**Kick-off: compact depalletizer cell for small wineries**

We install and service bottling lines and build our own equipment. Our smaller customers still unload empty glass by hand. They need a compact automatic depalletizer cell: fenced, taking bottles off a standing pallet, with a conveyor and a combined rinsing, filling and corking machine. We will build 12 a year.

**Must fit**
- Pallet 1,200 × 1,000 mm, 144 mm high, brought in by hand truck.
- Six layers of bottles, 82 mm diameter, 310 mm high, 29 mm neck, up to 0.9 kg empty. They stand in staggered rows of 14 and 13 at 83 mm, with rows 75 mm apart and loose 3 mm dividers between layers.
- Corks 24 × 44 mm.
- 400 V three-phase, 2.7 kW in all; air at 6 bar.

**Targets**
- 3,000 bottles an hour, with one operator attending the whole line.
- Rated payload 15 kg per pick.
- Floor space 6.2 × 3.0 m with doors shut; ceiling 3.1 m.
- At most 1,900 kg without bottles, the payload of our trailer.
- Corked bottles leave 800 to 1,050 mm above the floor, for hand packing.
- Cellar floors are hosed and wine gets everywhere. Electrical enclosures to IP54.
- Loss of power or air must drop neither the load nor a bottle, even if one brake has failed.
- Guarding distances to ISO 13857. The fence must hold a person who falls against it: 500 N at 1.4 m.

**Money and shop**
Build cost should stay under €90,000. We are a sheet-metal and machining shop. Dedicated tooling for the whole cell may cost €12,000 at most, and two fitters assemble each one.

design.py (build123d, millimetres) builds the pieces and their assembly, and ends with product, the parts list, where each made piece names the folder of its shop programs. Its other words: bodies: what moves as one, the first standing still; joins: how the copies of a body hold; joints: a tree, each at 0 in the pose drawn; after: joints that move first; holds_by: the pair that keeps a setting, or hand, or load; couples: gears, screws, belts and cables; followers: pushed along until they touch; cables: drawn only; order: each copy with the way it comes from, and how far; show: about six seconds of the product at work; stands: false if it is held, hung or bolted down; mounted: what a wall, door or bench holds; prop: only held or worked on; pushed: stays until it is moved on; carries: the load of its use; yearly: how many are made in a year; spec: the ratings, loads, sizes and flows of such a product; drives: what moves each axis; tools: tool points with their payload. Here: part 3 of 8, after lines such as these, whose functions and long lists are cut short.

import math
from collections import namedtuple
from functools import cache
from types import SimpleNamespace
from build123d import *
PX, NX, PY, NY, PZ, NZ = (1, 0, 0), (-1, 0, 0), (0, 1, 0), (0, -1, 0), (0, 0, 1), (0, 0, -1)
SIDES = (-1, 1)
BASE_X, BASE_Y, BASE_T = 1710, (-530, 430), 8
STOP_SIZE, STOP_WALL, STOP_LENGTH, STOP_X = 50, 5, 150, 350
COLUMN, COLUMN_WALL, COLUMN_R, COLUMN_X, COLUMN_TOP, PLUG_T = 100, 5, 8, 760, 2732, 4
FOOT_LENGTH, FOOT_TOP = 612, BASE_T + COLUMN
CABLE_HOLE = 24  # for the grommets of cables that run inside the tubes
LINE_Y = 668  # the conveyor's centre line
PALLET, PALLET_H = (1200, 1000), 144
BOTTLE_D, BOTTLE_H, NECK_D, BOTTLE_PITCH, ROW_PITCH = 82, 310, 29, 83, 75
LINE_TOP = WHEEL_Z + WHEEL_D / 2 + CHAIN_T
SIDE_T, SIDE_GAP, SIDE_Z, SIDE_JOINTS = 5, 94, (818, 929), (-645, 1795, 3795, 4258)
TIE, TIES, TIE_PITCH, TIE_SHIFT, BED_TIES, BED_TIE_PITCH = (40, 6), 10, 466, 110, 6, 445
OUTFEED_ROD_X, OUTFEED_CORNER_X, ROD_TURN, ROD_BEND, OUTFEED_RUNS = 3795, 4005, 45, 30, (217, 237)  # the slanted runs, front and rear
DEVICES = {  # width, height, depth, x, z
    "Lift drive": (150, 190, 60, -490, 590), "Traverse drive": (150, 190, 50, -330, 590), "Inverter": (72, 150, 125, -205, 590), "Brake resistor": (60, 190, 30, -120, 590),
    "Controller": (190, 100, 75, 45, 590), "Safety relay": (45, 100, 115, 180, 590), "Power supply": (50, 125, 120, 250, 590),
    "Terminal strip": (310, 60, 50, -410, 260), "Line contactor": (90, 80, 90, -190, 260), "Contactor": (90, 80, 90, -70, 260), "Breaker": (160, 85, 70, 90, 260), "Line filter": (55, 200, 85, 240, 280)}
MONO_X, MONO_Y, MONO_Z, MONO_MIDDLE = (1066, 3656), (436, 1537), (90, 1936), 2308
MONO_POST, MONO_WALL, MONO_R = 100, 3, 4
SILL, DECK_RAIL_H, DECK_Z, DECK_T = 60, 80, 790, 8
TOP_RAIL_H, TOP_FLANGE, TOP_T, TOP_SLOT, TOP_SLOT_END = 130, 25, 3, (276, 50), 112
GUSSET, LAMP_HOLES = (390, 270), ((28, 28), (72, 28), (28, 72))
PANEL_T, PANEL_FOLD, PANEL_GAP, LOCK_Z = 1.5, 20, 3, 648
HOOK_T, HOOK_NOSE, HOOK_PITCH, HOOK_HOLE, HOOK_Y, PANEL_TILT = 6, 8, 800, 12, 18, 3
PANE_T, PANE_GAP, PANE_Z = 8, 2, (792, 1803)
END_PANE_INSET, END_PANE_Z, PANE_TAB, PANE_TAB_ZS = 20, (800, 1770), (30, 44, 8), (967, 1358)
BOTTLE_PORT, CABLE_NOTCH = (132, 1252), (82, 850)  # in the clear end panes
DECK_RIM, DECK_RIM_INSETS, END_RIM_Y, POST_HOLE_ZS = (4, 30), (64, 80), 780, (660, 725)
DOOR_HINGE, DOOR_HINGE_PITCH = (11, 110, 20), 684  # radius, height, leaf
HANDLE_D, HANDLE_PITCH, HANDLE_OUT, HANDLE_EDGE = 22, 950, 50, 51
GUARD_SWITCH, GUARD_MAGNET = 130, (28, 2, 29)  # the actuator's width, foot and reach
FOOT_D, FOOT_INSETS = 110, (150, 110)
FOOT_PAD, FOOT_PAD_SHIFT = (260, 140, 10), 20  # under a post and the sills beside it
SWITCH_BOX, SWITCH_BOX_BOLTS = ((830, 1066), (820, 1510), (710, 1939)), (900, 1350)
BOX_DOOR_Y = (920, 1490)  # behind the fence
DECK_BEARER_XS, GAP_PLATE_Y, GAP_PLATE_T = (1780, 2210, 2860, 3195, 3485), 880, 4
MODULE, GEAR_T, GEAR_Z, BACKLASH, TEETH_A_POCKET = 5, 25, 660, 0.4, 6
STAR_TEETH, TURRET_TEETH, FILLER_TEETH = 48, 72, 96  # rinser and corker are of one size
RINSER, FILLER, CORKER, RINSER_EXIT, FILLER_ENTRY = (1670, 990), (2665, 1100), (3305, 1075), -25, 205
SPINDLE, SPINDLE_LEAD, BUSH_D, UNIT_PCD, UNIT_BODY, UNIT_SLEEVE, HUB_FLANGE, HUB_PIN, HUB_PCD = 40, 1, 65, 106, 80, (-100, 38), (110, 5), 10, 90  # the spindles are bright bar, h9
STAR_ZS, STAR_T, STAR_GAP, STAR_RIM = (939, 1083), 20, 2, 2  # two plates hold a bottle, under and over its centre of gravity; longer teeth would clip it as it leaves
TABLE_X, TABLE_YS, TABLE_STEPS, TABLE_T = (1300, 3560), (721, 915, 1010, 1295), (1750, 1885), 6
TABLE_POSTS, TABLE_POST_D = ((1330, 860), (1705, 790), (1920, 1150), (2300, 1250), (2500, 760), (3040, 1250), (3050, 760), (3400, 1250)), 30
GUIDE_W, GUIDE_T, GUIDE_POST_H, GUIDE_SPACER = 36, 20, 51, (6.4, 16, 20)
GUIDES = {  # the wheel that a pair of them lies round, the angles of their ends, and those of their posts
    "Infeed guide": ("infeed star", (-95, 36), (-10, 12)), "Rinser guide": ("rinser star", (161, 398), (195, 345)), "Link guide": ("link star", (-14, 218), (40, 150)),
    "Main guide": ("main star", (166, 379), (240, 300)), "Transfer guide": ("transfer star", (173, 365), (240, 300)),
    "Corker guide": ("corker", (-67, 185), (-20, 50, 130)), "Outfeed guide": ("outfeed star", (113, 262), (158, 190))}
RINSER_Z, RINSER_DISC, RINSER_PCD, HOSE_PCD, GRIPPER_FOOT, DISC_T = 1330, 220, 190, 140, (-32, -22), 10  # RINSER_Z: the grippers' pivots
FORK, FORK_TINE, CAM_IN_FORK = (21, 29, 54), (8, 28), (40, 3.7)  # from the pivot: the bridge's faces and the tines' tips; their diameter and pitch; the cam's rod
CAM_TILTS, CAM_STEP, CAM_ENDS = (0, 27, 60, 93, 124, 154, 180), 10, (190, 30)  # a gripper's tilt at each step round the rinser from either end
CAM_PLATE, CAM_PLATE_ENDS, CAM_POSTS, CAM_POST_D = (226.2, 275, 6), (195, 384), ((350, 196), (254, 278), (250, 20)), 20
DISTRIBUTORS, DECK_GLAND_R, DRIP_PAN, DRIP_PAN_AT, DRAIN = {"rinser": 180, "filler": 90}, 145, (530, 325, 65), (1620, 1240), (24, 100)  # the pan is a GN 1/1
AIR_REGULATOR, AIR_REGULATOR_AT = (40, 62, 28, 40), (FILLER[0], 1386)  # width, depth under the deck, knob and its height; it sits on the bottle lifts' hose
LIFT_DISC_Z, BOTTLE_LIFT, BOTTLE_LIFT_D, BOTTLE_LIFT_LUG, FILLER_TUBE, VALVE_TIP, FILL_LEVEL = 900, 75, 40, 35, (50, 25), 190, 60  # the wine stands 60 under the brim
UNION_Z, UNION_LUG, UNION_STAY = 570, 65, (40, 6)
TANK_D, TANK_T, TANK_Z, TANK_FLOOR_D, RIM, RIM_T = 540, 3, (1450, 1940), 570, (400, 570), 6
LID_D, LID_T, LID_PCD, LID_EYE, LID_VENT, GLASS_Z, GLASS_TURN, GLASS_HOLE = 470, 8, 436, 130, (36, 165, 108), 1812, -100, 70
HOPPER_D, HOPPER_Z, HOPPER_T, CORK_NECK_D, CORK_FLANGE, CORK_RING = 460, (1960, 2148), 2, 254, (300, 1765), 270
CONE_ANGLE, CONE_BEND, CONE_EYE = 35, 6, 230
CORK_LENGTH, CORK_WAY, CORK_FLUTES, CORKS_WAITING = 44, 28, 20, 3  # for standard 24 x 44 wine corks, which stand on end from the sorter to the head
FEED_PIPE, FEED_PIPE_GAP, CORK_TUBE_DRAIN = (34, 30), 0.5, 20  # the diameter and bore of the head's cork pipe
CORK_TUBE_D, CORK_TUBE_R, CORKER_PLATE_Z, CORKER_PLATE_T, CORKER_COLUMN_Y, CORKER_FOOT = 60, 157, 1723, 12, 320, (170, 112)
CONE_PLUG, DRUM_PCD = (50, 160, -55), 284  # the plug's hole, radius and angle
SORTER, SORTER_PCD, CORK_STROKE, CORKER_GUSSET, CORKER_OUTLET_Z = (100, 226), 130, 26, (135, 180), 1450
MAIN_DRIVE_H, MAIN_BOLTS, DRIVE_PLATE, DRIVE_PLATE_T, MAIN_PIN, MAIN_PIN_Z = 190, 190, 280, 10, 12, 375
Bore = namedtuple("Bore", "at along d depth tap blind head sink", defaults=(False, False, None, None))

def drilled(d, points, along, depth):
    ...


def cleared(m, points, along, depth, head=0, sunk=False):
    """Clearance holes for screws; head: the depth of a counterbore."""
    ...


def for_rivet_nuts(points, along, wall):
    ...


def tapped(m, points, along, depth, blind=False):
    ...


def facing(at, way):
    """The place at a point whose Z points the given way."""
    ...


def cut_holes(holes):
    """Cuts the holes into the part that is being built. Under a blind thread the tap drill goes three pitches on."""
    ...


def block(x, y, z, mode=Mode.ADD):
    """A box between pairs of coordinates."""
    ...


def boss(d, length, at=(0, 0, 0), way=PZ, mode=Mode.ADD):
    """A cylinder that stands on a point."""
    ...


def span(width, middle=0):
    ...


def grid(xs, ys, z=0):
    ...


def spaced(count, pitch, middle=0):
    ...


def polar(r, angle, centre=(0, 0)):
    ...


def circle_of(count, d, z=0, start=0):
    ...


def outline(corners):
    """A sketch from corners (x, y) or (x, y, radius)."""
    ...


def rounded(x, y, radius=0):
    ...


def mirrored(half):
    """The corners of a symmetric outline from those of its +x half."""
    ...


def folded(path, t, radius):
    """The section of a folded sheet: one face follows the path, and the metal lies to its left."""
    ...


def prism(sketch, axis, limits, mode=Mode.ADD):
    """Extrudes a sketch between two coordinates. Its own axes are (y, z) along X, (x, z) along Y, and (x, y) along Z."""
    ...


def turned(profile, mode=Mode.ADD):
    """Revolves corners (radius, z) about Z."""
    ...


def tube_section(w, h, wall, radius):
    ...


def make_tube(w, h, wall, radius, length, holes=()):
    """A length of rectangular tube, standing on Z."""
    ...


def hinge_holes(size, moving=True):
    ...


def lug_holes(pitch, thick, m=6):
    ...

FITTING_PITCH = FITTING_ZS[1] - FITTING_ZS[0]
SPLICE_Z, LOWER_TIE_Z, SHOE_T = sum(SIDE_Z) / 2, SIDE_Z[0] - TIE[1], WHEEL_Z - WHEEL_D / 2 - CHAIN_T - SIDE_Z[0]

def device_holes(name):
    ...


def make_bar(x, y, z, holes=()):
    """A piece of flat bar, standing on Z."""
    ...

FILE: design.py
@cache
def make_device(name):
    """A unit of the control gear, with its two lugs and its row of terminals."""
    w, high, deep, *_ = DEVICES[name]
    with BuildPart() as device:
        block(span(20), span(high + 26), (0, 3))
        block(span(w), span(high), (0, deep))
        block(span(w), (-high / 2, 16 - high / 2), (0.6 * deep, deep), Mode.SUBTRACT)
        cut_holes(device_holes(name) + drilled(4, grid(spaced(int(w / 14), 12), [8 - high / 2], 0.6 * deep), NZ, 6))
    return device.part


AIR_OUTLETS = (17, 33)


@cache
def make_air_unit():
    """Filter, regulator, pressure switch and a grip valve that stays put without current, on one bracket; G1/4 inlet behind, two 8 mm outlets in front"""
    with BuildPart() as unit:
        block(span(30), span(FITTING_PITCH + 80), (0, 5))
        block((-45, 45), span(50), (0, 50))
        boss(38, 110, (22, -55, 28), PY)
        boss(11.45, 12, (-45, 0, 25), PX, Mode.SUBTRACT)
        cut_holes(drilled(8, [(45, 0, z) for z in AIR_OUTLETS], NX, 12))
        cut_holes(lug_holes(FITTING_PITCH + 60, 5, 5))
    return unit.part


@cache
def make_photocell():
    with BuildPart() as cell:
        turned([(0, -11), (6, -11), (6, 0), (9, 0), (9, 4), (6, 4), (6, 30), (0, 30)])
    return cell.part


# Monoblock: frame and doors

MONO_POST_XS = (MONO_X[0] + MONO_POST / 2, MONO_MIDDLE, MONO_X[1] - MONO_POST / 2)
BAYS = [(a + MONO_POST / 2, b - MONO_POST / 2) for a, b in zip(MONO_POST_XS, MONO_POST_XS[1:])]
BAY_WS = [b - a for a, b in BAYS]
MONO_DEPTH, MONO_CENTRE_Y = MONO_Y[1] - MONO_Y[0], sum(MONO_Y) / 2
END_W, TOP_RAIL_Z, DECK_TOP = MONO_DEPTH - 2 * MONO_POST, MONO_Z[1] - TOP_RAIL_H, DECK_Z + DECK_T
PANEL_Z = (MONO_Z[0] + SILL, DECK_Z - DECK_RAIL_H)


def mono_post_holes(*sides):
    """For the hinges of the doors on these sides."""
    points = [(side * (MONO_POST / 2 - h.at[0]), -MONO_POST / 2, z + h.at[2]) for side in sides for z in span(DOOR_HINGE_PITCH, sum(PANE_Z) / 2 - MONO_Z[0]) for h in hinge_holes(DOOR_HINGE, False)]
    return tuple(for_rivet_nuts(points, PY, MONO_WALL))


def end_face_holes(*sides):
    """Two spare holes in a corner post, toward the machine's end."""
    return tuple(drilled(9, [(-sides[0] * MONO_POST / 2, 0, z - MONO_Z[0]) for z in POST_HOLE_ZS], (sides[0], 0, 0), MONO_WALL)) if len(sides) == 1 else ()


def make_mono_post(top, *sides):
    return make_tube(MONO_POST, MONO_POST, MONO_WALL, MONO_R, top - MONO_Z[0], mono_post_holes(*sides) + end_face_holes(*sides))


def make_frame_rail(high, length, holes=()):
    return make_tube(SILL, high, MONO_WALL, MONO_R, length, holes)


def sill_holes(bay):
    """For a lower panel's hooks"""
    return tuple(drilled(HOOK_HOLE, [(HOOK_Y - PANEL_T - SILL / 2, SILL / 2, z) for z in span(HOOK_PITCH, BAY_WS[bay] / 2)], NY, MONO_WALL))


END_RIM_LENGTH = MONO_Y[1] - MONO_POST - END_RIM_Y


def make_deck_rim(length):
    """It keeps spills on the deck."""
    return make_bar(length, *DECK_RIM)


def top_rail_holes(kind):
    return cleared(8, [(MONO_CENTRE_Y - y, TOP_T, TOP_RAIL_H / 2) for y in SWITCH_BOX_BOLTS], NY, TOP_T) if kind == "left" else []


@cache
def make_top_rail(kind):
    """A folded channel, its web on y = 0; the front one has two slots."""
    length = BAYS[1][1] - BAYS[0][0] if kind in ("front", "rear") else END_W
    with BuildPart() as rail:
        prism(folded([(TOP_FLANGE, TOP_RAIL_H), (0, TOP_RAIL_H), (0, 0), (TOP_FLANGE, 0)], TOP_T, TOP_T), "X", span(length))
        for x in span(length - 2 * TOP_SLOT_END - TOP_SLOT[0]) if kind == "front" else ():
            prism(rounded(span(TOP_SLOT[0], x), span(TOP_SLOT[1], TOP_RAIL_H / 2), 10), "Y", (0, TOP_T), Mode.SUBTRACT)
        cut_holes(top_rail_holes(kind))
    return rail.part


@cache
def make_gusset(lamp=False):
    """lamp: with three holes for a signal tower."""
    x, y = GUSSET
    with BuildPart() as gusset:
        prism(outline([(2, 2, 4), (x, 2), (x, TOP_FLANGE + 8, 4), (MONO_POST + 8, MONO_POST - 10, 70), (TOP_FLANGE + 8, y, 4), (2, y)]), "Z", span(TOP_T))
        cut_holes(drilled(18, [(x, y, -TOP_T / 2) for x, y in LAMP_HOLES] if lamp else [], PZ, TOP_T))
    return gusset.part


def meeting(a, ra, b, rb):
    """The point that lies ra from a and rb from b, to the right of the way from a to b."""
    d = math.dist(a, b)
    return polar(ra, math.degrees(math.atan2(b[1] - a[1], b[0] - a[0]) - math.acos((ra * ra + d * d - rb * rb) / (2 * ra * d))), a)


def pitch_r(teeth):
    return MODULE * teeth / 2


def beside_line(turret, teeth, side):
    """A star that touches both the conveyor's centre line and a turret."""
    y = LINE_Y + pitch_r(STAR_TEETH)
    return turret[0] + side * math.sqrt(pitch_r(teeth + STAR_TEETH) ** 2 - (turret[1] - y) ** 2), y


RINSER_STAR, MAIN_STAR = polar(pitch_r(TURRET_TEETH + STAR_TEETH), RINSER_EXIT, RINSER), polar(pitch_r(FILLER_TEETH + STAR_TEETH), FILLER_ENTRY, FILLER)
WHEELS = {  # in the bottles' order: centre and teeth
    "infeed star": (beside_line(RINSER, TURRET_TEETH, -1), STAR_TEETH), "rinser": (RINSER, TURRET_TEETH), "rinser star": (RINSER_STAR, STAR_TEETH),
    "link star": (meeting(MAIN_STAR, pitch_r(2 * STAR_TEETH), RINSER_STAR, pitch_r(2 * STAR_TEETH)), STAR_TEETH), "main star": (MAIN_STAR, STAR_TEETH), "filler": (FILLER, FILLER_TEETH),
    "transfer star": (meeting(FILLER, pitch_r(FILLER_TEETH + STAR_TEETH), CORKER, pitch_r(TURRET_TEETH + STAR_TEETH)), STAR_TEETH), "corker": (CORKER, TURRET_TEETH),
    "outfeed star": (beside_line(CORKER, TURRET_TEETH, 1), STAR_TEETH)}
STARS = [name for name in WHEELS if "star" in name]
DECK_GLANDS, DRAIN_AT = [polar(DECK_GLAND_R, turn, WHEELS[name][0]) for name, turn in DISTRIBUTORS.items()], (DRIP_PAN_AT[0], DRIP_PAN_AT[1] + DRAIN[1])
UNIT_HOLES = cleared(8, circle_of(3, UNIT_PCD, 12, 90), NZ, 12)
DISTRIBUTOR_HOLES, DISTRIBUTOR_INLET, DISTRIBUTOR_OUTLET, TOP_OUTLET = cleared(8, [(107, 0, 12)], NZ, 12), (98, 0, 56), (50, 0, 84), (40, 0, 94)
CORKER_FOOT_HOLES = tuple(cleared(8, grid(span(CORKER_FOOT[0] - 30), span(CORKER_FOOT[1] - 30), CORKER_PLATE_T), NZ, CORKER_PLATE_T))
DECK_HOLES = [h for (x, y), _ in WHEELS.values() for h in drilled(UNIT_BODY + 1, [(x, y, 0)], PZ, DECK_T) + tapped(8, [(x + u.at[0], y + u.at[1], 0) for u in UNIT_HOLES], PZ, DECK_T)]
DECK_HOLES += tapped(8, [(CORKER[0] + h.at[0], CORKER[1] + CORKER_COLUMN_Y + h.at[1], 0) for h in CORKER_FOOT_HOLES], PZ, DECK_T)

DECK_HOLES += tapped(8, [(*polar(DISTRIBUTOR_HOLES[0].at[0], turn, WHEELS[name][0]), 0) for name, turn in DISTRIBUTORS.items()], PZ, DECK_T)
DECK_HOLES += drilled(20, [(*p, 0) for p in DECK_GLANDS], PZ, DECK_T) + drilled(DRAIN[0] + 2, [(*DRAIN_AT, 0)], PZ, DECK_T) + drilled(AIR_REGULATOR[2] + 0.5, [(*AIR_REGULATOR_AT, 0)], PZ, DECK_T) + drilled(CABLE_HOLE, [(CORKER[0], CORKER[1] + CORKER_COLUMN_Y, 0)], PZ, DECK_T)


@cache
def make_deck():
    with BuildPart() as deck:
        block(MONO_X, (MONO_Y[0] + PANE_T, MONO_Y[1] - PANE_T), (0, DECK_T))
        for x in MONO_POST_XS:
            for y in span(MONO_DEPTH - MONO_POST, MONO_CENTRE_Y):
                block(span(MONO_POST + 1, x), span(MONO_POST + 1, y), (0, DECK_T), Mode.SUBTRACT)
        cut_holes(DECK_HOLES)
    return deck.part


PANEL_H = PANEL_Z[1] - MONO_Z[0] - PANEL_GAP


@cache
def make_lower_panel(bay):
    """It stands on two hooks in the sill, and its lock draws it against a tab. Unlocked, it leans out on the hooks, and is lifted off by its top flange."""
    with BuildPart() as panel:
        prism(folded([(PANEL_FOLD, PANEL_H), (0, PANEL_H), (0, 0)], PANEL_T, PANEL_T), "X", span(BAY_WS[bay] - 2 * PANEL_GAP))
        cut_holes(cleared(8, [(0, 0, LOCK_Z - MONO_Z[0])], PY, PANEL_T))
    return panel.part


@cache
def make_panel_hook():
    """Welded to a lower panel; it rests on the sill, with its nose in a hole"""
    inner, outer = HOOK_Y - 1, HOOK_Y + HOOK_T - 1
    with BuildPart() as hook:
        prism(outline([(PANEL_T, 0), (inner, 0), (inner, -HOOK_NOSE, 2), (outer, -HOOK_NOSE, 2), (outer, 12, 4), (PANEL_T + 4, 40), (PANEL_T, 40)]), "X", span(HOOK_T))
    return hook.part


PANE_TAB_YS = span(END_W - PANE_TAB[1])
PANE_TAB_HOLES = tuple(tapped(6, [(0, 0, 0)], PZ, PANE_TAB[2]))


@cache
def make_end_pane():
    """A clear fixed guard that leaves only a port for the conveyor and the bottles"""
    (front, rear), (low, high), (left, right) = span(END_W - 2 * PANEL_GAP), END_PANE_Z, span(BOTTLE_PORT[0], LINE_Y - MONO_CENTRE_Y)
    notch, ledge = (left + right) / 2 + CABLE_NOTCH[0], CABLE_NOTCH[1]
    with BuildPart() as pane:
        prism(outline([(front, low, 3), (left, low, 3), (left, BOTTLE_PORT[1], 40), (right, BOTTLE_PORT[1], 40), (right, ledge, 3), (notch, ledge, 8), (notch, low, 3),
                       (rear, low, 3), (rear, high, 3), (front, high, 3)]), "X", span(PANE_T))
        cut_holes(drilled(8, [(-PANE_T / 2, y, z) for y in PANE_TAB_YS for z in PANE_TAB_ZS], PX, PANE_T))
    return pane.part


@cache
def make_end_panel():
    with BuildPart() as panel:
        block((0, PANEL_T), span(END_W), PANEL_Z)
    return panel.part


@cache
def make_gap_plate():
    """It shuts the gap between the rear fence and the monoblock, and carries the switch box"""
    start, wall = SWITCH_BOX[0][0] + 2, MONO_X[0] + MONO_R
    with BuildPart() as plate:
        prism(outline([(start, MONO_Z[0], 10), (MONO_X[0], MONO_Z[0]), (MONO_X[0], PANEL_Z[0] + 1), (wall, PANEL_Z[0] + 1), (wall, PANEL_Z[1]), (start, PANEL_Z[1])]), "Y", span(GAP_PLATE_T))
    return plate.part


TAB_T, TAB_BACK = 15, 40
TAB_HOLES = tapped(8, [(0, PANEL_T, LOCK_Z)], PY, TAB_BACK - PANEL_T)
FOOT_PAD_HOLES = tuple(tapped(16, [(0, FOOT_PAD_SHIFT, 0)], PZ, FOOT_PAD[2]))
CONVEYOR_PAD = (TIE[0], SIDE_GAP + 20, LOWER_TIE_Z - DECK_TOP)
CONVEYOR_PAD_HOLES = tuple(tapped(5, [(0, 0, CONVEYOR_PAD[2])], NZ, CONVEYOR_PAD[2]))


@cache
def make_lock_tab():
    """It hangs under the deck rail, and reaches forward under the panel's flange to back it."""
    (low, high), neck = span(30, LOCK_Z), PANEL_FOLD + 2
    with BuildPart() as tab:
        prism(outline([(PANEL_T, low), (TAB_BACK, low, 8), (TAB_BACK, PANEL_Z[1]), (neck, PANEL_Z[1]), (neck, high, 8), (PANEL_T, high)]), "X", span(TAB_T))
        cut_holes(TAB_HOLES)
    return tab.part


@cache
def make_panel_lock():
    with BuildPart() as lock:
        turned([(0, -16), (4, -16), (4, 0), (12, 0), (12, 3), (10, 4), (0, 4)])
        block(span(7), span(7), (1, 4), Mode.SUBTRACT)
    return lock.part


@cache
def make_levelling_foot():
    r = FOOT_D / 2
    with BuildPart() as foot:
        turned([(0, 0), (r, 0), (r, 10), (r - 8, 18), (16, 32), (8, 36), (8, MONO_Z[0] + 40), (0, MONO_Z[0] + 40)])
    return foot.part


def pane_width(bay):
    return BAY_WS[bay] / 2 - PANE_GAP


def pane_holes(bay):
    """In the axes of its hinges; the screws come from inside, and the holes leave the pane room to grow with heat."""
    inside = DOOR_HINGE[0] + PANE_T
    holes = drilled(8, [(h.at[0], inside, h.at[2] + z) for z in span(DOOR_HINGE_PITCH) for h in hinge_holes(DOOR_HINGE)], NY, PANE_T)
    return holes + drilled(8, [(HANDLE_EDGE - pane_width(bay), inside, z) for z in span(HANDLE_PITCH)], NY, PANE_T)


@cache
def make_pane(bay):
    with BuildPart() as pane:
        prism(rounded((-pane_width(bay), -PANE_GAP), span(PANE_Z[1] - PANE_Z[0]), 3), "Y", (DOOR_HINGE[0], DOOR_HINGE[0] + PANE_T))
        cut_holes(pane_holes(bay))
    return pane.part


HANDLE_HOLES = tapped(6, [(0, 0, z) for z in span(HANDLE_PITCH)], NY, 14)


@cache
def make_handle():
    r, end = HANDLE_D / 2, HANDLE_PITCH / 2 + HANDLE_D
    with BuildPart() as handle:
        with Locations((0, -HANDLE_OUT, 0)):
            Cylinder(r, 2 * end)
        fillet(handle.edges().filter_by(GeomType.CIRCLE), 5)
        for z in span(HANDLE_PITCH):
            boss(HANDLE_D - 2, HANDLE_OUT, (0, 0, z), NY)
        cut_holes(HANDLE_HOLES)
    return handle.part


@cache
def make_guard_switch():
    """It grips the top rail's lower flange, over the meeting edges of two doors"""
    with BuildPart() as switch:
        prism(rounded((PANE_T + 2, TOP_FLANGE + 8), (-3, 16), 2), "X", span(GUARD_SWITCH))
        block(span(GUARD_SWITCH), (0, TOP_FLANGE), (0, TOP_T), Mode.SUBTRACT)
    return switch.part


@cache
def make_guard_magnet():
    """Under a door's upper handle screw: it tells the guard switch that the door is shut, and holds it so with 30 N"""
    w, foot, reach = GUARD_MAGNET
    with BuildPart() as actuator:
        prism(rounded(span(w), (-w / 2, reach), 3), "Z", (0, foot))
        block(span(w - 6), (w / 2 + 2, reach), (0, 18))
        cut_holes(cleared(6, [(0, 0, 0)], PZ, foot))
    return actuator.part


BOX_INLETS = [(x, SWITCH_BOX[1][0], SIDE_Z[0] + 15) for x in spaced(5, 35, 960)]
BOX_OUTLETS = [(sum(SWITCH_BOX[0]) / 2, y, SWITCH_BOX[2][0]) for y in spaced(3, 40, MONO_CENTRE_Y + 240)]
GUARD_OUTLETS = [(SWITCH_BOX[0][1], y, TOP_RAIL_Z - 17) for y in (SWITCH_BOX[1][0] + 40, MONO_Y[1] - MONO_POST - 15)]
SWITCH_BOX_HOLES = tapped(8, [(SWITCH_BOX[0][1], y, TOP_RAIL_Z + TOP_RAIL_H / 2) for y in SWITCH_BOX_BOLTS], NX, 12)


@cache
def make_switch_box():
    """The monoblock's own enclosure. Its door opens behind the fence; its screen and its emergency stop face the rear."""
    x, y, z = SWITCH_BOX
    middle = (x[0] + 20 + x[1]) / 2
    with BuildPart() as box:
        block((x[0] + 20, x[1]), y, z)
        block((x[0], x[0] + 18), (y[0] + 3, y[1] - 3), (z[0] + 3, z[1] - 3))
        block((x[0], x[1]), (y[0] + 12, y[1] - 12), (z[0] + 12, z[1] - 12))
        block((x[0] + 2, x[1] - 14), (y[0] + 14, y[1] - 14), (z[0] + 14, z[1] - 14), Mode.SUBTRACT)
        prism(Pos(sum(BOX_DOOR_Y) / 2, sum(z) / 2) * tube_section(BOX_DOOR_Y[1] - BOX_DOOR_Y[0], z[1] - z[0] - 60, 3, 5), "X", (x[0], x[0] + 1), Mode.SUBTRACT)
        boss(28, 4, (x[0], BOX_DOOR_Y[0] + 50, sum(z) / 2), NX)
        block(span(150, middle), (y[1], y[1] + 5), (1500, 1610))
        boss(22, 14, (middle, y[1], 1420), PY)
        boss(40, 12, (middle, y[1] + 14, 1420), PY)
        for at in grid(span(140, middle), span(y[1] - y[0] - 40, sum(y) / 2), z[1]):
            boss(8, 2, at)
        for at, way in (*[(p, NY) for p in BOX_INLETS], *[(p, NZ) for p in BOX_OUTLETS]):
            boss(24, 20, at, way)
        for at in GUARD_OUTLETS:
            boss(15, 16, at, PX)
        cut_holes(SWITCH_BOX_HOLES + drilled(16, [(x[0] + 130, y[0] + 60, z[1])], NZ, 14))
    return box.part


# Monoblock: gears, stars and turrets

@cache
def make_gear(teeth, steel=True):
    """A spur gear with 20 degree involute teeth, one of them on +X."""
    r, angle = pitch_r(teeth), math.radians(20)
    base, tip, root = r * math.cos(angle), r + MODULE, r - 1.25 * MODULE
    involute = lambda a: math.tan(a) - a
    half = lambda radius: math.degrees((math.pi * MODULE / 2 - BACKLASH) / (2 * r) + involute(angle) - involute(math.acos(base / radius)))
    flank = [(radius, half(radius)) for radius in (root, r, tip)]
    edges = []
    for k in range(teeth):
        a = k * 360 / teeth
        up, down = [[polar(radius, a + side * wide) for radius, wide in flank] for side in SIDES]
        edges += [Edge.make_three_point_arc(*up), Edge.make_line(up[2], down[2]), Edge.make_three_point_arc(*down[::-1]), Edge.make_line(down[0], polar(root, a + 360 / teeth - flank[0][1]))]
    with BuildPart() as gear:
        prism(Face(Wire(edges)), "Z", (0, GEAR_T))
        cut_holes(gear_holes(teeth, steel))
    return gear.part


PULLER_HOLES = cleared(6, circle_of(3, 120, GEAR_T, 30), NZ, GEAR_T)


def pin_holes(thick):
    return drilled(HUB_PIN + 0.2, circle_of(2, HUB_PCD, thick), NZ, thick)


@cache
def make_pinned_hub(thick, bore=SPINDLE):
    """A clamp hub for a wheel, which lies square on its flange and is driven by its two pins. The wheel is set in height and timed before the hub is tightened."""
    with BuildPart() as hub:
        turned([(bore / 2, -HUB_FLANGE[1]), (HUB_FLANGE[0] / 2, -HUB_FLANGE[1]), (HUB_FLANGE[0] / 2, 0), (BUSH_D / 2, 0), (BUSH_D / 2, thick), (bore / 2, thick)])
        for at in circle_of(2, HUB_PCD):
            boss(HUB_PIN, thick, at)
    return hub.part


def gear_holes(teeth, steel=True):
    """The bore for the hub; a plastic wheel has holes for its pins, a steel one for a puller, and a large one six that lighten it."""
    r = pitch_r(teeth)
    lightening = drilled(round(0.45 * r, -1), circle_of(6, 1.15 * r, GEAR_T), NZ, GEAR_T) if teeth > STAR_TEETH else []
    return drilled(BUSH_D, [(0, 0, GEAR_T)], NZ, GEAR_T) + (PULLER_HOLES if steel else pin_holes(GEAR_T)) + lightening


@cache
def make_star(teeth):
    with BuildPart() as star:
        with BuildSketch() as plan:
            Circle(pitch_r(teeth) + STAR_RIM)
            with PolarLocations(pitch_r(teeth), teeth // TEETH_A_POCKET):
                Circle(BOTTLE_D / 2 + 1, mode=Mode.SUBTRACT)
            fillet(plan.vertices(), 2)
            Circle(BUSH_D / 2, mode=Mode.SUBTRACT)
        extrude(amount=STAR_T)
        cut_holes(pin_holes(STAR_T))
    return star.part


MAIN_DRIVE_Z, STAR_TOP, RINSER_DISC_Z = MONO_Z[0] + SILL + DRIVE_PLATE_T, STAR_ZS[1] + STAR_T + 5, RINSER_Z + GRIPPER_FOOT[0] - DISC_T
SPINDLE_ZS = {"star": (GEAR_Z - 6, STAR_TOP), "main": (MAIN_DRIVE_Z + 60, STAR_TOP), "rinser": (GEAR_Z - 6, RINSER_DISC_Z + DISC_T + 5), "filler": (GEAR_Z - 35, TANK_Z[0])}
MAIN_PIN_HOLES = drilled(MAIN_PIN, [(-SPINDLE / 2, 0, MAIN_PIN_Z)], PX, SPINDLE)


def spindle_profile(kind):
    """The filler's is a tube, up which the wine rises. It stands by a shoulder on its bearing; another, with a spigot, squares and centres the tank."""
    (low, high), r, c = SPINDLE_ZS[kind], SPINDLE / 2, SPINDLE_LEAD
    if kind != "filler":
        return [(0, low), (r - c, low), (r, low + c), (r, high - c), (r - c, high), (0, high)]
    (outer, inner), journal, spigot, seat, floor = [d / 2 for d in FILLER_TUBE], r - 0.01, r - 0.1, DECK_TOP + UNIT_SLEEVE[1], high - DISC_T
    return [(inner, low), (journal - c, low), (journal, low + c), (journal, seat), (outer, seat), (outer, floor), (spigot, floor), (spigot, high - c), (spigot - c, high), (inner, high)]


@cache
def make_spindle(kind):
    with BuildPart() as spindle:
        turned(spindle_profile(kind))
        cut_holes(MAIN_PIN_HOLES if kind == "main" else [])
    return spindle.part


@cache
def make_spindle_unit():
    """A flanged housing with two sealed bearings; it hangs through the deck."""
    r, bore = UNIT_BODY / 2, SPINDLE / 2 + 6.03
    with BuildPart() as unit:
        turned([(bore, -90), (r, -90), (r, 0), (65, 0), (65, 12), (r, 12), (r, 30), (bore, 30)])
        cut_holes(UNIT_HOLES)
    return unit.part


def guide_r(name):
    return pitch_r(WHEELS[GUIDES[name][0]][1]) + BOTTLE_D / 2 + 2


def guide_holes(name):
    return cleared(6, [(*polar(guide_r(name) + GUIDE_W / 2, a), GUIDE_T) for a in GUIDES[name][2]], NZ, GUIDE_T)


ANVIL = polar(pitch_r(TURRET_TEETH), 0, CORKER)  # a post under the corking jaws, on a bearer of the deck
TABLE_SCREW_HOLES = cleared(6, [(*p, TABLE_T) for p in (*TABLE_POSTS, ANVIL)], NZ, TABLE_T, sunk=True)
GUIDE_POST_HOLES = tuple(tapped(6, [(0, 0, GUIDE_POST_H)], NZ, 14, blind=True))


@cache
def make_table():
    """The bottles slide on it from wheel to wheel. It is cut back where the rinser swings them out."""
    (left, right), (front, narrow, wider, rear), (first, second) = TABLE_X, TABLE_YS, TABLE_STEPS
    with BuildPart() as table:
        prism(outline([(left, front, 10), (right, front, 10), (right, rear, 150), (second, rear, 10), (second, wider, 10), (first, wider, 10), (first, narrow, 10), (left, narrow, 10)]), "Z", (0, TABLE_T))
        for name, (centre, teeth) in WHEELS.items():
            boss(2 * pitch_r(teeth) + BOTTLE_D + 4 if name == "filler" else SPINDLE + 6, TABLE_T, (*centre, 0), mode=Mode.SUBTRACT)
        cut_holes(TABLE_SCREW_HOLES)
    return table.part


TABLE_POST_H = LINE_TOP - TABLE_T - DECK_TOP
TABLE_POST_HOLES = tapped(6, [(0, 0, TABLE_POST_H)], NZ, 14, blind=True)


@cache
def make_table_post():
    with BuildPart() as post:
        boss(TABLE_POST_D, TABLE_POST_H)
        cut_holes(TABLE_POST_HOLES)
    return post.part


@cache
def make_guide(name):
    """It keeps the bottles in a wheel's pockets from where they come to where they leave."""
    r, (start, end) = guide_r(name), GUIDES[name][1]
    with BuildPart() as guide:
        with BuildSketch() as plan:
            Circle(r + GUIDE_W)
            Circle(r, mode=Mode.SUBTRACT)
            add(outline([(0, 0), *[polar(2 * r, start + k * (end - start) / 4) for k in range(5)]]), mode=Mode.INTERSECT)
            fillet(plan.vertices(), 8)
        extrude(amount=GUIDE_T)
        cut_holes(guide_holes(name))
    return guide.part


@cache
def make_disc(d, t, bore, holes=()):
    with BuildPart() as disc:
        boss(d, t)
        cut_holes([*holes, *(drilled(bore, [(0, 0, t)], NZ, t) if bore else [])])
    return disc.part


VALVES, GRIPPERS, FILLER_R, RINSER_R = FILLER_TEETH // TEETH_A_POCKET, TURRET_TEETH // TEETH_A_POCKET, pitch_r(FILLER_TEETH), pitch_r(TURRET_TEETH)
VALVE_HOLES = tuple(tapped(16, circle_of(VALVES, 2 * FILLER_R, DISC_T), NZ, DISC_T))
LIFT_SCREW_HOLES = cleared(6, circle_of(VALVES, 2 * (FILLER_R - BOTTLE_LIFT_LUG)), PZ, DISC_T)
LIFT_DISC_HOLES = (*drilled(BOTTLE_LIFT_D + 0.3, circle_of(VALVES, 2 * FILLER_R, DISC_T), NZ, DISC_T), *LIFT_SCREW_HOLES, *pin_holes(DISC_T))
RINSER_HOLES = (*tapped(8, circle_of(GRIPPERS, RINSER_PCD, DISC_T), NZ, DISC_T), *drilled(12, circle_of(GRIPPERS, HOSE_PCD, DISC_T), NZ, DISC_T), *pin_holes(DISC_T))
RIM_HOLES = tuple(tapped(6, circle_of(6, LID_PCD, RIM_T, 20), NZ, RIM_T))
LID_SCREW_HOLES = cleared(6, circle_of(6, LID_PCD, LID_T, 20), NZ, LID_T, sunk=True)
LID_HOLES = (*LID_SCREW_HOLES, *drilled(LID_VENT[0], [(*polar(*LID_VENT[1:]), LID_T)], NZ, LID_T))
CONE_SLOPE = math.tan(math.radians(CONE_ANGLE))
CONE_H = round((HOPPER_D - CORK_NECK_D) / 2 * CONE_SLOPE)
CONE_INSIDE = [(CORK_NECK_D / 2, 0), (CORK_NECK_D / 2 + CONE_H / CONE_SLOPE, CONE_H)]
CORK_NECK_Z = CORK_FLANGE[1] + DECK_T
CORK_NECK_H = HOPPER_Z[0] - CONE_H - HOPPER_T - CORK_NECK_Z
CORK_TUBE_H = round(CORK_NECK_H + CORK_TUBE_D / 2 * CONE_SLOPE - 1)
CORK_WAY_R = (CORK_NECK_D - CORK_WAY) / 2 - HOPPER_T
CONE_NORMAL = Vector(*polar(CONE_SLOPE, CONE_PLUG[2]), -1).normalized()
CONE_HOLES = drilled(CONE_PLUG[0], [Vector(*polar(*CONE_PLUG[1:]), (CONE_PLUG[1] - CORK_NECK_D / 2) * CONE_SLOPE) + CONE_NORMAL * HOPPER_T], -CONE_NORMAL, 2 * HOPPER_T)
CORK_RING_H, CORK_RING_HOLE = CORK_FLANGE[1] - CORKER_PLATE_Z - CORKER_PLATE_T, (12, 15)  # the hole is for the sorter's cable


@cache
def make_hopper_cone():
    """The corks slide down it into the drum."""
    with BuildPart() as cone:
        revolve(Plane.XZ * folded([CONE_INSIDE[1], CONE_INSIDE[0], (CONE_EYE / 2, 0)], HOPPER_T, CONE_BEND), Axis.Z)
        cut_holes(CONE_HOLES)
    return cone.part


@cache
def make_cone_plug():
    """It is pulled to empty the hopper."""
    r = CONE_PLUG[0] / 2
    with BuildPart() as plug:
        turned([(0, -5), (r, -5), (r, 0), (r + 3, 0), (r + 3, 2, 1), (0, 2)])
    return plug.part


@cache
def make_cork_tube():
    """It stands on the flange in front of the drum and drains through it; its top is cut to the cone."""
    with BuildPart() as tube:
        turned([(CORK_TUBE_D / 2 - HOPPER_T, 0), (CORK_TUBE_D / 2, 0), (CORK_TUBE_D / 2, 2 * CORK_TUBE_H), (CORK_TUBE_D / 2 - HOPPER_T, 2 * CORK_TUBE_H)])
        split(bisect_by=Plane((0, 0, CORK_TUBE_H), z_dir=(0, CONE_SLOPE, 1)), keep=Keep.BOTTOM)
    return tube.part


@cache
def make_shell(d, t, high, hole=None):
    """A rolled shell, its seam toward +X; hole: diameter and height of one toward -X."""
    with BuildPart() as shell:
        boss(d, high)
        boss(d - 2 * t, high, mode=Mode.SUBTRACT)
        if hole:
            boss(hole[0], d, (0, 0, hole[1]), NX, Mode.SUBTRACT)
    return shell.part


@cache
def make_sight_glass():
    """A weld-on sight glass, toward -X from the tank's axis."""
    with BuildPart() as glass:
        boss(124, TANK_D / 2 + 14, way=NX)
        boss(142, 16, (-TANK_D / 2 - 14, 0, 0), NX)
        boss(96, 8, (-TANK_D / 2 - 22, 0, 0), NX, Mode.SUBTRACT)
        for y, z, _ in circle_of(6, 120):
            boss(10, 4, (-TANK_D / 2 - 30, y, z), NX)
        boss(GLASS_HOLE, TANK_D / 2 + 8, way=NX, mode=Mode.SUBTRACT)
        boss(TANK_D, 200, (0, 0, -100), mode=Mode.SUBTRACT)
    return glass.part


@cache
def make_filling_valve():
    """It hangs by its hollow stem from the tank's floor. A bottle's mouth pushes its seal up, and wine runs until it shuts the vent at the tip."""
    seal = FILL_LEVEL - VALVE_TIP
    with BuildPart() as valve:
        turned([(5.5, DISC_T), (8, DISC_T), (8, 0), (20, 0), (20, -40), (14, -44), (14, seal + 20), (26, seal + 14), (26, seal), (7, seal), (7, 4 - VALVE_TIP), (6, -VALVE_TIP), (5.5, -VALVE_TIP)])
        for d, mode in ((5, Mode.ADD), (3.5, Mode.SUBTRACT)):
            boss(d, VALVE_TIP + 420, (3.3, 0, -VALVE_TIP), mode=mode)
    return valve.part


@cache
def make_float_valve():
    """It stands over the spindle's mouth and holds the wine at the sight glass."""
    level, socket = GLASS_Z - TANK_Z[0], SPINDLE / 2 + 4
    with BuildPart() as valve:
        turned([(socket, 0), (30, 0), (30, 70), (6, 70), (6, level - 40), (60, level - 40, 25), (60, level + 30, 25), (0, level + 30), (0, 50), (socket, 50)])
        boss(FILLER_TUBE[1], 60, (-30, 0, 16), PX, Mode.SUBTRACT)
    return valve.part


UNION_HOLES = cleared(6, [(-UNION_LUG, 0, -8)], PZ, 8)
UNION_STAY_HOLES = tapped(6, [(-UNION_LUG, 0, 0)], PZ, UNION_STAY[1])
UNION_INLET = (0, 70, -30)


@cache
def make_wine_union():
    """The standing part of the rotary union under the filler's spindle, with a lug for its stay and a hose tail."""
    with BuildPart() as union:
        boss(70, 82, (0, 0, -54))
        block((-UNION_LUG - 12, 0), span(24), (-8, 0))
        boss(FILLER_TUBE[1], UNION_INLET[1], UNION_INLET, NY)
        boss(SPINDLE + 0.06, 72, (0, 0, -44), mode=Mode.SUBTRACT)
        boss(FILLER_TUBE[1] - 4, UNION_INLET[1], UNION_INLET, NY, Mode.SUBTRACT)
        cut_holes(UNION_HOLES)
    return union.part


@cache
def make_union_rotor():
    r, bore, end = SPINDLE / 2, FILLER_TUBE[1] / 2, SPINDLE_ZS["filler"][0] - UNION_Z
    with BuildPart() as rotor:
        turned([(bore, -15), (r, -15), (r, 28.05), (r + 8, 28.05), (r + 8, end + 25), (r, end + 25), (r, end), (bore, end)])
    return rotor.part


@cache
def make_union_stay():
    """It stands on a bearer of the main drive and keeps the union from turning."""
    x, (wide, thick) = MAIN_STAR[0] + DRIVE_PLATE / 2 + 20 - FILLER[0], UNION_STAY
    with BuildPart() as stay:
        prism(folded([(round(x), PANEL_Z[0] - UNION_Z), (round(x), 0), (15 - UNION_LUG, 0)], thick, 2 * thick), "Y", span(wide))
        cut_holes(UNION_STAY_HOLES)
    return stay.part


@cache
def make_distributor():
    """The standing ring of a rotary distributor, on a leg from the deck. Its slot feeds the outlets that pass over it, and vents the others."""
    with BuildPart() as ring:
        turned([(35.03, 42), (55, 42), (55, 71.95), (35.03, 71.95)])
        prism(outline([(50, 46), (74, 46), (74, 0), (120, 0), (120, 12), (86, 12), (86, 68, 4), (50, 68)]), "Y", span(30))
        boss(14, 12, DISTRIBUTOR_INLET, NX)
        cut_holes(DISTRIBUTOR_HOLES + drilled(10, [DISTRIBUTOR_INLET], NX, 12))
    return ring.part


@cache
def make_distributor_rotor(bore, outlets, on_top=False):
    """Its outlets are in its rim, or on top for hoses that rise along the spindle"""
    (r, _, z), (top_r, _, top) = DISTRIBUTOR_OUTLET, TOP_OUTLET
    with BuildPart() as rotor:
        turned([(bore / 2, 42), (35, 42), (35, 72), (r, 72), (r, top), (bore / 2, top)])
        cut_holes(drilled(6, circle_of(outlets, 2 * top_r, top), NZ, 10) if on_top else [Bore(at, (-at[0], -at[1], 0), 6, 10) for at in circle_of(outlets, 2 * r, z)])
    return rotor.part


@cache
def make_drip_pan():
    """It lies under the upturned bottles, with its drain through the deck."""
    x, y, high = DRIP_PAN
    with BuildPart() as pan:
        prism(rounded(span(x), span(y), 30), "Z", (0, high))
        prism(rounded(span(x - 3), span(y - 3), 28.5), "Z", (1.5, high), Mode.SUBTRACT)
        boss(DRAIN[0], 40, (0, DRAIN[1], 0), NZ)
        boss(DRAIN[0] - 3, 42, (0, DRAIN[1], 2), NZ, Mode.SUBTRACT)
    return pan.part


@cache
def make_air_regulator():
    """It sets the bottle lifts' air to 2.2 bar. Its body hangs under the deck, and its knob is within reach of the rear doors"""
    size, deep, knob, high = AIR_REGULATOR
    with BuildPart() as regulator:
        block(span(size), span(size), (-deep, 0))
        boss(knob, DECK_T + high)
        boss(10.5, size, (0, -size / 2, -DECK_RAIL_H / 2), PY, Mode.SUBTRACT)
    return regulator.part


BOTTLE_LIFT_HOLES = tapped(6, [(-BOTTLE_LIFT_LUG, 0, 0)], PZ, 10)
BOTTLE_LIFT_INLET, PISTON_Z = (-BOTTLE_LIFT_D / 2, 0, DECK_TOP + DISTRIBUTOR_OUTLET[2] - LIFT_DISC_Z - DISC_T), (-94, -84)


@cache
def make_bottle_lift():
    """An air cylinder of 25 bore with a return spring; it hangs through the lift disc by its collar."""
    r, top = BOTTLE_LIFT_D / 2, PISTON_Z[1] + BOTTLE_LIFT
    with BuildPart() as lift:
        turned([(0, -100), (r, -100), (r, 0), (r + 6, 0), (r + 6, 10), (8.03, 10), (8.03, top), (12.53, top), (12.53, PISTON_Z[0]), (0, PISTON_Z[0])])
        block((-BOTTLE_LIFT_LUG - 9, -r), span(18), (0, 10))
        cut_holes(BOTTLE_LIFT_HOLES + drilled(6, [BOTTLE_LIFT_INLET], PX, 5))
    return lift.part


@cache
def make_bottle_platform():
    """Piston, rod and platform, with a rest for the bottle's back."""
    top, back = LINE_TOP - LIFT_DISC_Z - DISC_T, -BOTTLE_D / 2 - 1
    with BuildPart() as platform:
        turned([(0, PISTON_Z[0]), (12.5, PISTON_Z[0]), (12.5, PISTON_Z[1]), (8, PISTON_Z[1]), (8, top - 6), (40, top - 6), (40, top - 1), (38, top), (0, top)])
        prism(outline([(-30, top - 6), (-30, top - 1), (back, top - 1), (back, top + 40), (back - 4, top + 40), (back - 4, top - 6, 3)]), "Y", span(40))
    return platform.part


GRIPPER_HOLES = cleared(8, [(RINSER_PCD / 2 - RINSER_R, 0, GRIPPER_FOOT[1])], NZ, GRIPPER_FOOT[1] - GRIPPER_FOOT[0])
GRIPPER_INLET = (HOSE_PCD / 2 - RINSER_R, 0, GRIPPER_FOOT[0])


@cache
def make_gripper_foot():
    """Its origin is the pivot, over the bottle's axis, and X points outward. A lip squares it on the disc's edge, two shoulders stop the fork's bridge, and its nozzle looks up into the upturned bottle."""
    (low, high), edge, heel, stop = GRIPPER_FOOT, RINSER_DISC / 2 - RINSER_R, GRIPPER_INLET[0] - 10, -sum(FORK_TINE) / 2
    with BuildPart() as foot:
        prism(outline([(edge, low), (FORK[1], low, 8), *mirrored([(FORK[1], stop), (10, stop), (10, 10, 9)]), (-FORK[1], high), (edge, high)]), "Y", span(16))
        prism(outline([(heel, low), (edge, low), (edge, low - 8), (edge + 6, low - 8), (edge + 6, high), (heel, high)]), "Y", span(24))
        boss(8, 18)
        cut_holes(GRIPPER_HOLES + drilled(8.1, [(0, -8, 0)], PY, 16) + drilled(3, [(0, 0, 18)], NZ, 10) + drilled(6, [GRIPPER_INLET], PZ, 7))
    return foot.part


@cache
def make_rinser_gripper():
    """The arm, hanging. Only its sprung jaws reach round the neck, with 20 N a side; leg and hoop stay behind the bottle, which lies on them as it swings. Its fork rides on the cam."""
    back, neck, (near, far, tip), (tine, tines) = -BOTTLE_D / 2 - 1, NECK_D / 2 - 0.75, FORK, FORK_TINE
    with BuildPart() as gripper:
        prism(outline([(-58, -66), (-24, -66), (-24, -155), (back, -185), (back, -222, 3), (-58, -222, 6)]), "Y", span(44))
        prism(outline(mirrored([(15, -274), (15, -215), (21, -215), (21, -280, 6)])), "X", (back - 6, back))
        with BuildSketch(Plane.XY.offset(-112)):
            add(outline(mirrored([(15, -24), (neck + 4, 0), (neck + 4, 10)])).rotate(Axis.Z, -90))
            add(outline(mirrored([(11, -24), (11, 3), (neck + 2, 10)])).rotate(Axis.Z, -90), mode=Mode.SUBTRACT)
            Circle(neck, mode=Mode.SUBTRACT)
        extrude(amount=12)
        block((near, far), span(32), span(tines + tine))
        for side in SIDES:
            prism(outline([(-58, -70), (-24, -70), (far, -17), (far, 17), (-14, 17, 10)]), "Y", (side * 8.2, side * 16))
            boss(tine, tip - far, (far, 0, side * tines / 2), PX)
        boss(8, 32, (0, -16, 0), PY)
    return gripper.part

def cam_corners():
    """From the middle of its level run: round to the rising twist, along the inner side, through the falling twist and back. Each tilt lays the rod into the forks."""
    (reach, drop), (rise, fall), half = CAM_IN_FORK, CAM_ENDS, CAM_STEP / 2
    level, joint = RINSER_R + reach, (rise + fall) / 2 + 180

    def twist(angle, tilt):
        out, up = polar(drop * (tilt / 90 - 1), tilt + 90, polar(reach, tilt))
        return (*polar((RINSER_R + out) / math.cos(math.radians(half)), angle), up, ROD_BEND)

    def run(start, end):
        return (*polar(level / math.cos(math.radians((end - start) / 2)), (start + end) / 2), -drop, level)

    tilts = [*CAM_TILTS, *[CAM_TILTS[-1]] * ((rise - fall) // CAM_STEP + 1 - 2 * len(CAM_TILTS)), *CAM_TILTS[::-1]]
    start, end = [(*polar(7, joint + side * 2 - side * 90, polar(level, joint + side * 2)), -drop) for side in SIDES]
    return (start, run(rise + half, joint - 2), *[twist(rise - k * CAM_STEP, tilt) for k, tilt in enumerate(tilts)], run(joint + 2, 360 + fall - half), end)


CAM_PLATE_Z = round(RINSER_Z - CAM_IN_FORK[1] - CAM_PLATE[2] / 2)
CAM_POST_H = CAM_PLATE_Z - LINE_TOP
CAM_PLATE_HOLES = cleared(8, [(*polar(*post), CAM_PLATE[2]) for post in CAM_POSTS], NZ, CAM_PLATE[2])
CAM_POST_HOLES = tuple(tapped(8, [(0, 0, CAM_POST_H)], NZ, 18, blind=True))


@cache
def make_cam_plate():
    """Its inner edge carries the cam's level run, which keeps the grippers plumb against their stops at the stars."""
    (inner, outer, thick), (start, end), (ear, angle) = CAM_PLATE, CAM_PLATE_ENDS, CAM_POSTS[0]
    with BuildPart() as plate:
        with BuildSketch():
            Circle(outer)
            add(outline([(0, 0), *[polar(2 * outer, start + k * (end - start) / 4) for k in range(5)]]), mode=Mode.INTERSECT)
            add(outline([polar(outer - 20, start), (*polar(ear + 16, angle - 3.5), 10), (*polar(ear + 16, angle + 3), 10), polar(outer - 20, start + 25)]))
            Circle(inner, mode=Mode.SUBTRACT)
        extrude(amount=thick)
        cut_holes(CAM_PLATE_HOLES)
    return plate.part


CORKER_SCREW_HOLES = cleared(8, [(220, y, CORKER_PLATE_T) for y in (-115, 115)] + [(-150, y, CORKER_PLATE_T) for y in (-115, 115)], NZ, CORKER_PLATE_T)
CORKING_HEAD_HOLES = tapped(8, [(*h.at[:2], 0) for h in CORKER_SCREW_HOLES], NZ, 16)
DRUM_SCREW_HOLES, DRUM_TAPS = cleared(6, circle_of(4, DRUM_PCD, DECK_T, 45), NZ, DECK_T), tapped(6, circle_of(4, DRUM_PCD, CORKER_PLATE_T, 45), NZ, CORKER_PLATE_T)
SORTER_SCREW_HOLES, SORTER_HOLES = cleared(5, circle_of(4, SORTER_PCD, 0, 45), PZ, DECK_T), tapped(5, circle_of(4, SORTER_PCD, 0, 45), PZ, 9)
CORKER_COLUMN_H = CORKER_PLATE_Z - DECK_TOP - CORKER_PLATE_T
CORKER_COLUMN_HOLES = tuple(drilled(CABLE_HOLE, [(-MONO_POST / 2, 0, CORKER_OUTLET_Z - DECK_TOP - CORKER_PLATE_T)], PX, COLUMN_WALL))
JAWS_AT = (pitch_r(TURRET_TEETH), 0, -340)


def make_corker_foot():
    return make_bar(*CORKER_FOOT, CORKER_PLATE_T, CORKER_FOOT_HOLES + tuple(drilled(CABLE_HOLE, [(0, 0, 0)], PZ, CORKER_PLATE_T)))


def make_corker_column():
    return make_tube(MONO_POST, MONO_POST, COLUMN_WALL, COLUMN_R, CORKER_COLUMN_H, CORKER_COLUMN_HOLES)


@cache
def make_corker_gusset():
    """A pair carries the plate's neck out to the head: a push of 1 kN leaves 30 MPa in the plate"""
    (nose, deep), front = CORKER_GUSSET, CORKER_COLUMN_Y - MONO_POST / 2
    with BuildPart() as gusset:
        prism(outline([(nose, 0), (nose, -20), (front, -deep, 10), (front + 80, -deep, 10), (front + 80, 0)]), "X", span(DECK_T))
    return gusset.part


@cache
def make_corker_plate():
    half, back = MONO_POST / 2 + 10, CORKER_COLUMN_Y + MONO_POST / 2 + 10
    with BuildPart() as plate:
        prism(outline([(-170, -145, 30), (240, -145, 10), (240, 145, 10), (half, 145, 20), (half, back, 10), (-half, back, 10), (-half, 145, 20), (-170, 145, 30)]), "Z", (0, CORKER_PLATE_T))
        cut_holes(CORKER_SCREW_HOLES + DRUM_TAPS + drilled(FEED_PIPE[0] + 2 * FEED_PIPE_GAP, [(0, -CORK_WAY_R, CORKER_PLATE_T)], NZ, CORKER_PLATE_T))
    return plate.part


@cache
def make_corking_head():
    """Its jaws stand over a pocket of the resting corker star. Its cork pipe rises through the plate to the drum's outlet, and the corks that wait in it end level with the drum's floor."""
    mouth, floor = CORK_FLANGE[1] - CORKER_PLATE_Z - FEED_PIPE_GAP, CORK_NECK_Z - CORKER_PLATE_Z
    with BuildPart() as head:
        prism(rounded((-165, 235), span(260), 10), "Z", (-25, 0))
        prism(rounded((-130, 232), (-70, 95), 8), "Z", (-340, -25))
        prism(rounded(span(70), (-CORK_WAY_R - 30, 0), 20), "Z", (-90, 0))
        boss(FEED_PIPE[0], mouth, (0, -CORK_WAY_R, 0))
        boss(FEED_PIPE[1], CORKS_WAITING * CORK_LENGTH, (0, -CORK_WAY_R, floor), NZ, Mode.SUBTRACT)
        boss(100, 90, JAWS_AT, NZ)
        boss(80.06, 10 + CORK_STROKE, JAWS_AT, NZ, Mode.SUBTRACT)
        boss(70.06, 90, JAWS_AT, NZ, Mode.SUBTRACT)
        cut_holes(CORKING_HEAD_HOLES)
    return head.part


@cache
def make_corking_jaws():
    """At each turn of the head's motor its bell comes down and centres the bottle, and the cork is squeezed and pushed home. A spring in the head lifts the bell again and holds it up."""
    with BuildPart() as jaws:
        turned([(0, 0), (0, -60), (8, -60), (8, -115), (NECK_D / 2, -115), (NECK_D / 2 + 5, -120), (35, -120), (35, -10), (40, -10), (40, 0)])
    return jaws.part


@cache
def make_sorter_drive():
    """A flat gear motor that hangs through the drum's floor"""
    with BuildPart() as drive:
        turned([(0, -32), (SORTER[0] / 2, -32), (SORTER[0] / 2, 0), (SORTER_PCD / 2 + 10, 0), (SORTER_PCD / 2 + 10, 9), (10.03, 9), (10.03, -20), (0, -20)])
        cut_holes(SORTER_HOLES)
    return drive.part


@cache
def make_sorter_cone():
    """It stirs the corks until they drop on end into the flutes of its rim, and steps them a flute at a time over the outlet in the drum's floor"""
    r, slope = SORTER[1] / 2, CORK_WAY_R - CORK_WAY / 2 - 2
    with BuildPart() as cone:
        turned([(0, -19.95), (10, -19.95), (10, 10), (r, 10), (r, CORK_LENGTH), (slope, CORK_LENGTH), (12, CORK_LENGTH + 40), (0, CORK_LENGTH + 40)])
        prism(outline(mirrored([(r - 30, CORK_LENGTH - 10), (r - 30, CORK_LENGTH + 20, 8), (15, CORK_LENGTH + 80, 8)])), "Y", span(6))
        cut_holes(drilled(CORK_WAY, circle_of(CORK_FLUTES, 2 * CORK_WAY_R, CORK_LENGTH), NZ, CORK_LENGTH))
    return cone.part


@cache
def make_cork_flange():
    with BuildPart() as flange:
        with BuildSketch():
            Circle(CORK_FLANGE[0] / 2)
            with Locations((0, -CORK_TUBE_R)):
                Circle(CORK_TUBE_D / 2 + 10)
                Circle(CORK_TUBE_DRAIN / 2, mode=Mode.SUBTRACT)
        extrude(amount=DECK_T)
        cut_holes(DRUM_SCREW_HOLES + SORTER_SCREW_HOLES + drilled(SORTER[0] + 0.5, [(0, 0, 0)], PZ, DECK_T) + drilled(CORK_WAY, [(0, -CORK_WAY_R, 0)], PZ, DECK_T))
    return flange.part


MAIN_GEAR_HOLES = cleared(10, grid(span(MAIN_BOLTS), span(MAIN_BOLTS), 14), NZ, 14)
DRIVE_PLATE_HOLES = tuple(tapped(10, grid(span(MAIN_BOLTS), span(MAIN_BOLTS), DRIVE_PLATE_T), NZ, DRIVE_PLATE_T))


@cache
def make_main_gearbox():
    with BuildPart() as case:
        prism(rounded(span(MAIN_BOLTS + 30), span(MAIN_BOLTS + 30), 12), "Z", (0, 14))
        boss(180, MAIN_DRIVE_H)
        boss(110, 230, (-110, 20, MAIN_DRIVE_H / 2 + 5), PX)
        boss(SPINDLE + 20.06, MAIN_DRIVE_H, (0, 0, 40), mode=Mode.SUBTRACT)
        cut_holes(MAIN_GEAR_HOLES)
    return case.part


@cache
def make_main_output():
    """The gearbox's hollow shaft. A cross pin takes the clutch's 200 N m into the spindle, with 5 kN on each of its two sections."""
    r, low, high = SPINDLE / 2, MAIN_DRIVE_Z + 40, MAIN_PIN_Z + 25
    with BuildPart() as shaft:
        turned([(r, low), (r + 10, low), (r + 10, high), (r, high)])
        cut_holes(drilled(MAIN_PIN, [(-r - 10, 0, MAIN_PIN_Z)], PX, SPINDLE + 20))
    return shaft.part


# ---------------------------------------------------------------- Places of the copies
AT = {}  # the places of each piece's copies


def screws_in(holes, *places, proud=0):
    """Where the screws sit in these clearance holes, for each place of the piece that has them."""
    return [place * facing(Vector(h.at) + Vector(h.along) * ((h.head[1] if h.head else 0.05 if h.sink else 0) - proud), -Vector(h.along)) for place in places for h in holes]


def nuts_under(holes, *places, below=0):
    """Where the nuts sit at the far ends of these holes."""
    return [place * facing(Vector(h.at) + Vector(h.along) * (h.depth + below), h.along) for place in places for h in holes]


def on(places, *own):
    return [place * each for place in places for each in own]

HERE = Location()
AT["Base plate"] = [HERE]
AT["Pallet stop"] = [Pos(side * STOP_X, BASE_Y[0] + 1000, BASE_T) for side in SIDES]
AT["Pallet guide"] = [Pos(-PALLET[0] / 2, 0, BASE_T)]
AT["Foot beam"] = [Pos(side * COLUMN_X, FOOT_LENGTH / 2, BASE_T + COLUMN / 2) * Rot(90, 0, 0) for side in SIDES]
AT["Left column"], AT["Right column"] = [[Pos(side * COLUMN_X, 0, FOOT_TOP)] for side in SIDES]
AT["Foot plug"] = on(AT["Foot beam"], Rot(180, 0, 0), Pos(0, 0, FOOT_LENGTH))
AT["Column plug"] = [Pos(side * COLUMN_X, 0, COLUMN_TOP) for side in SIDES]
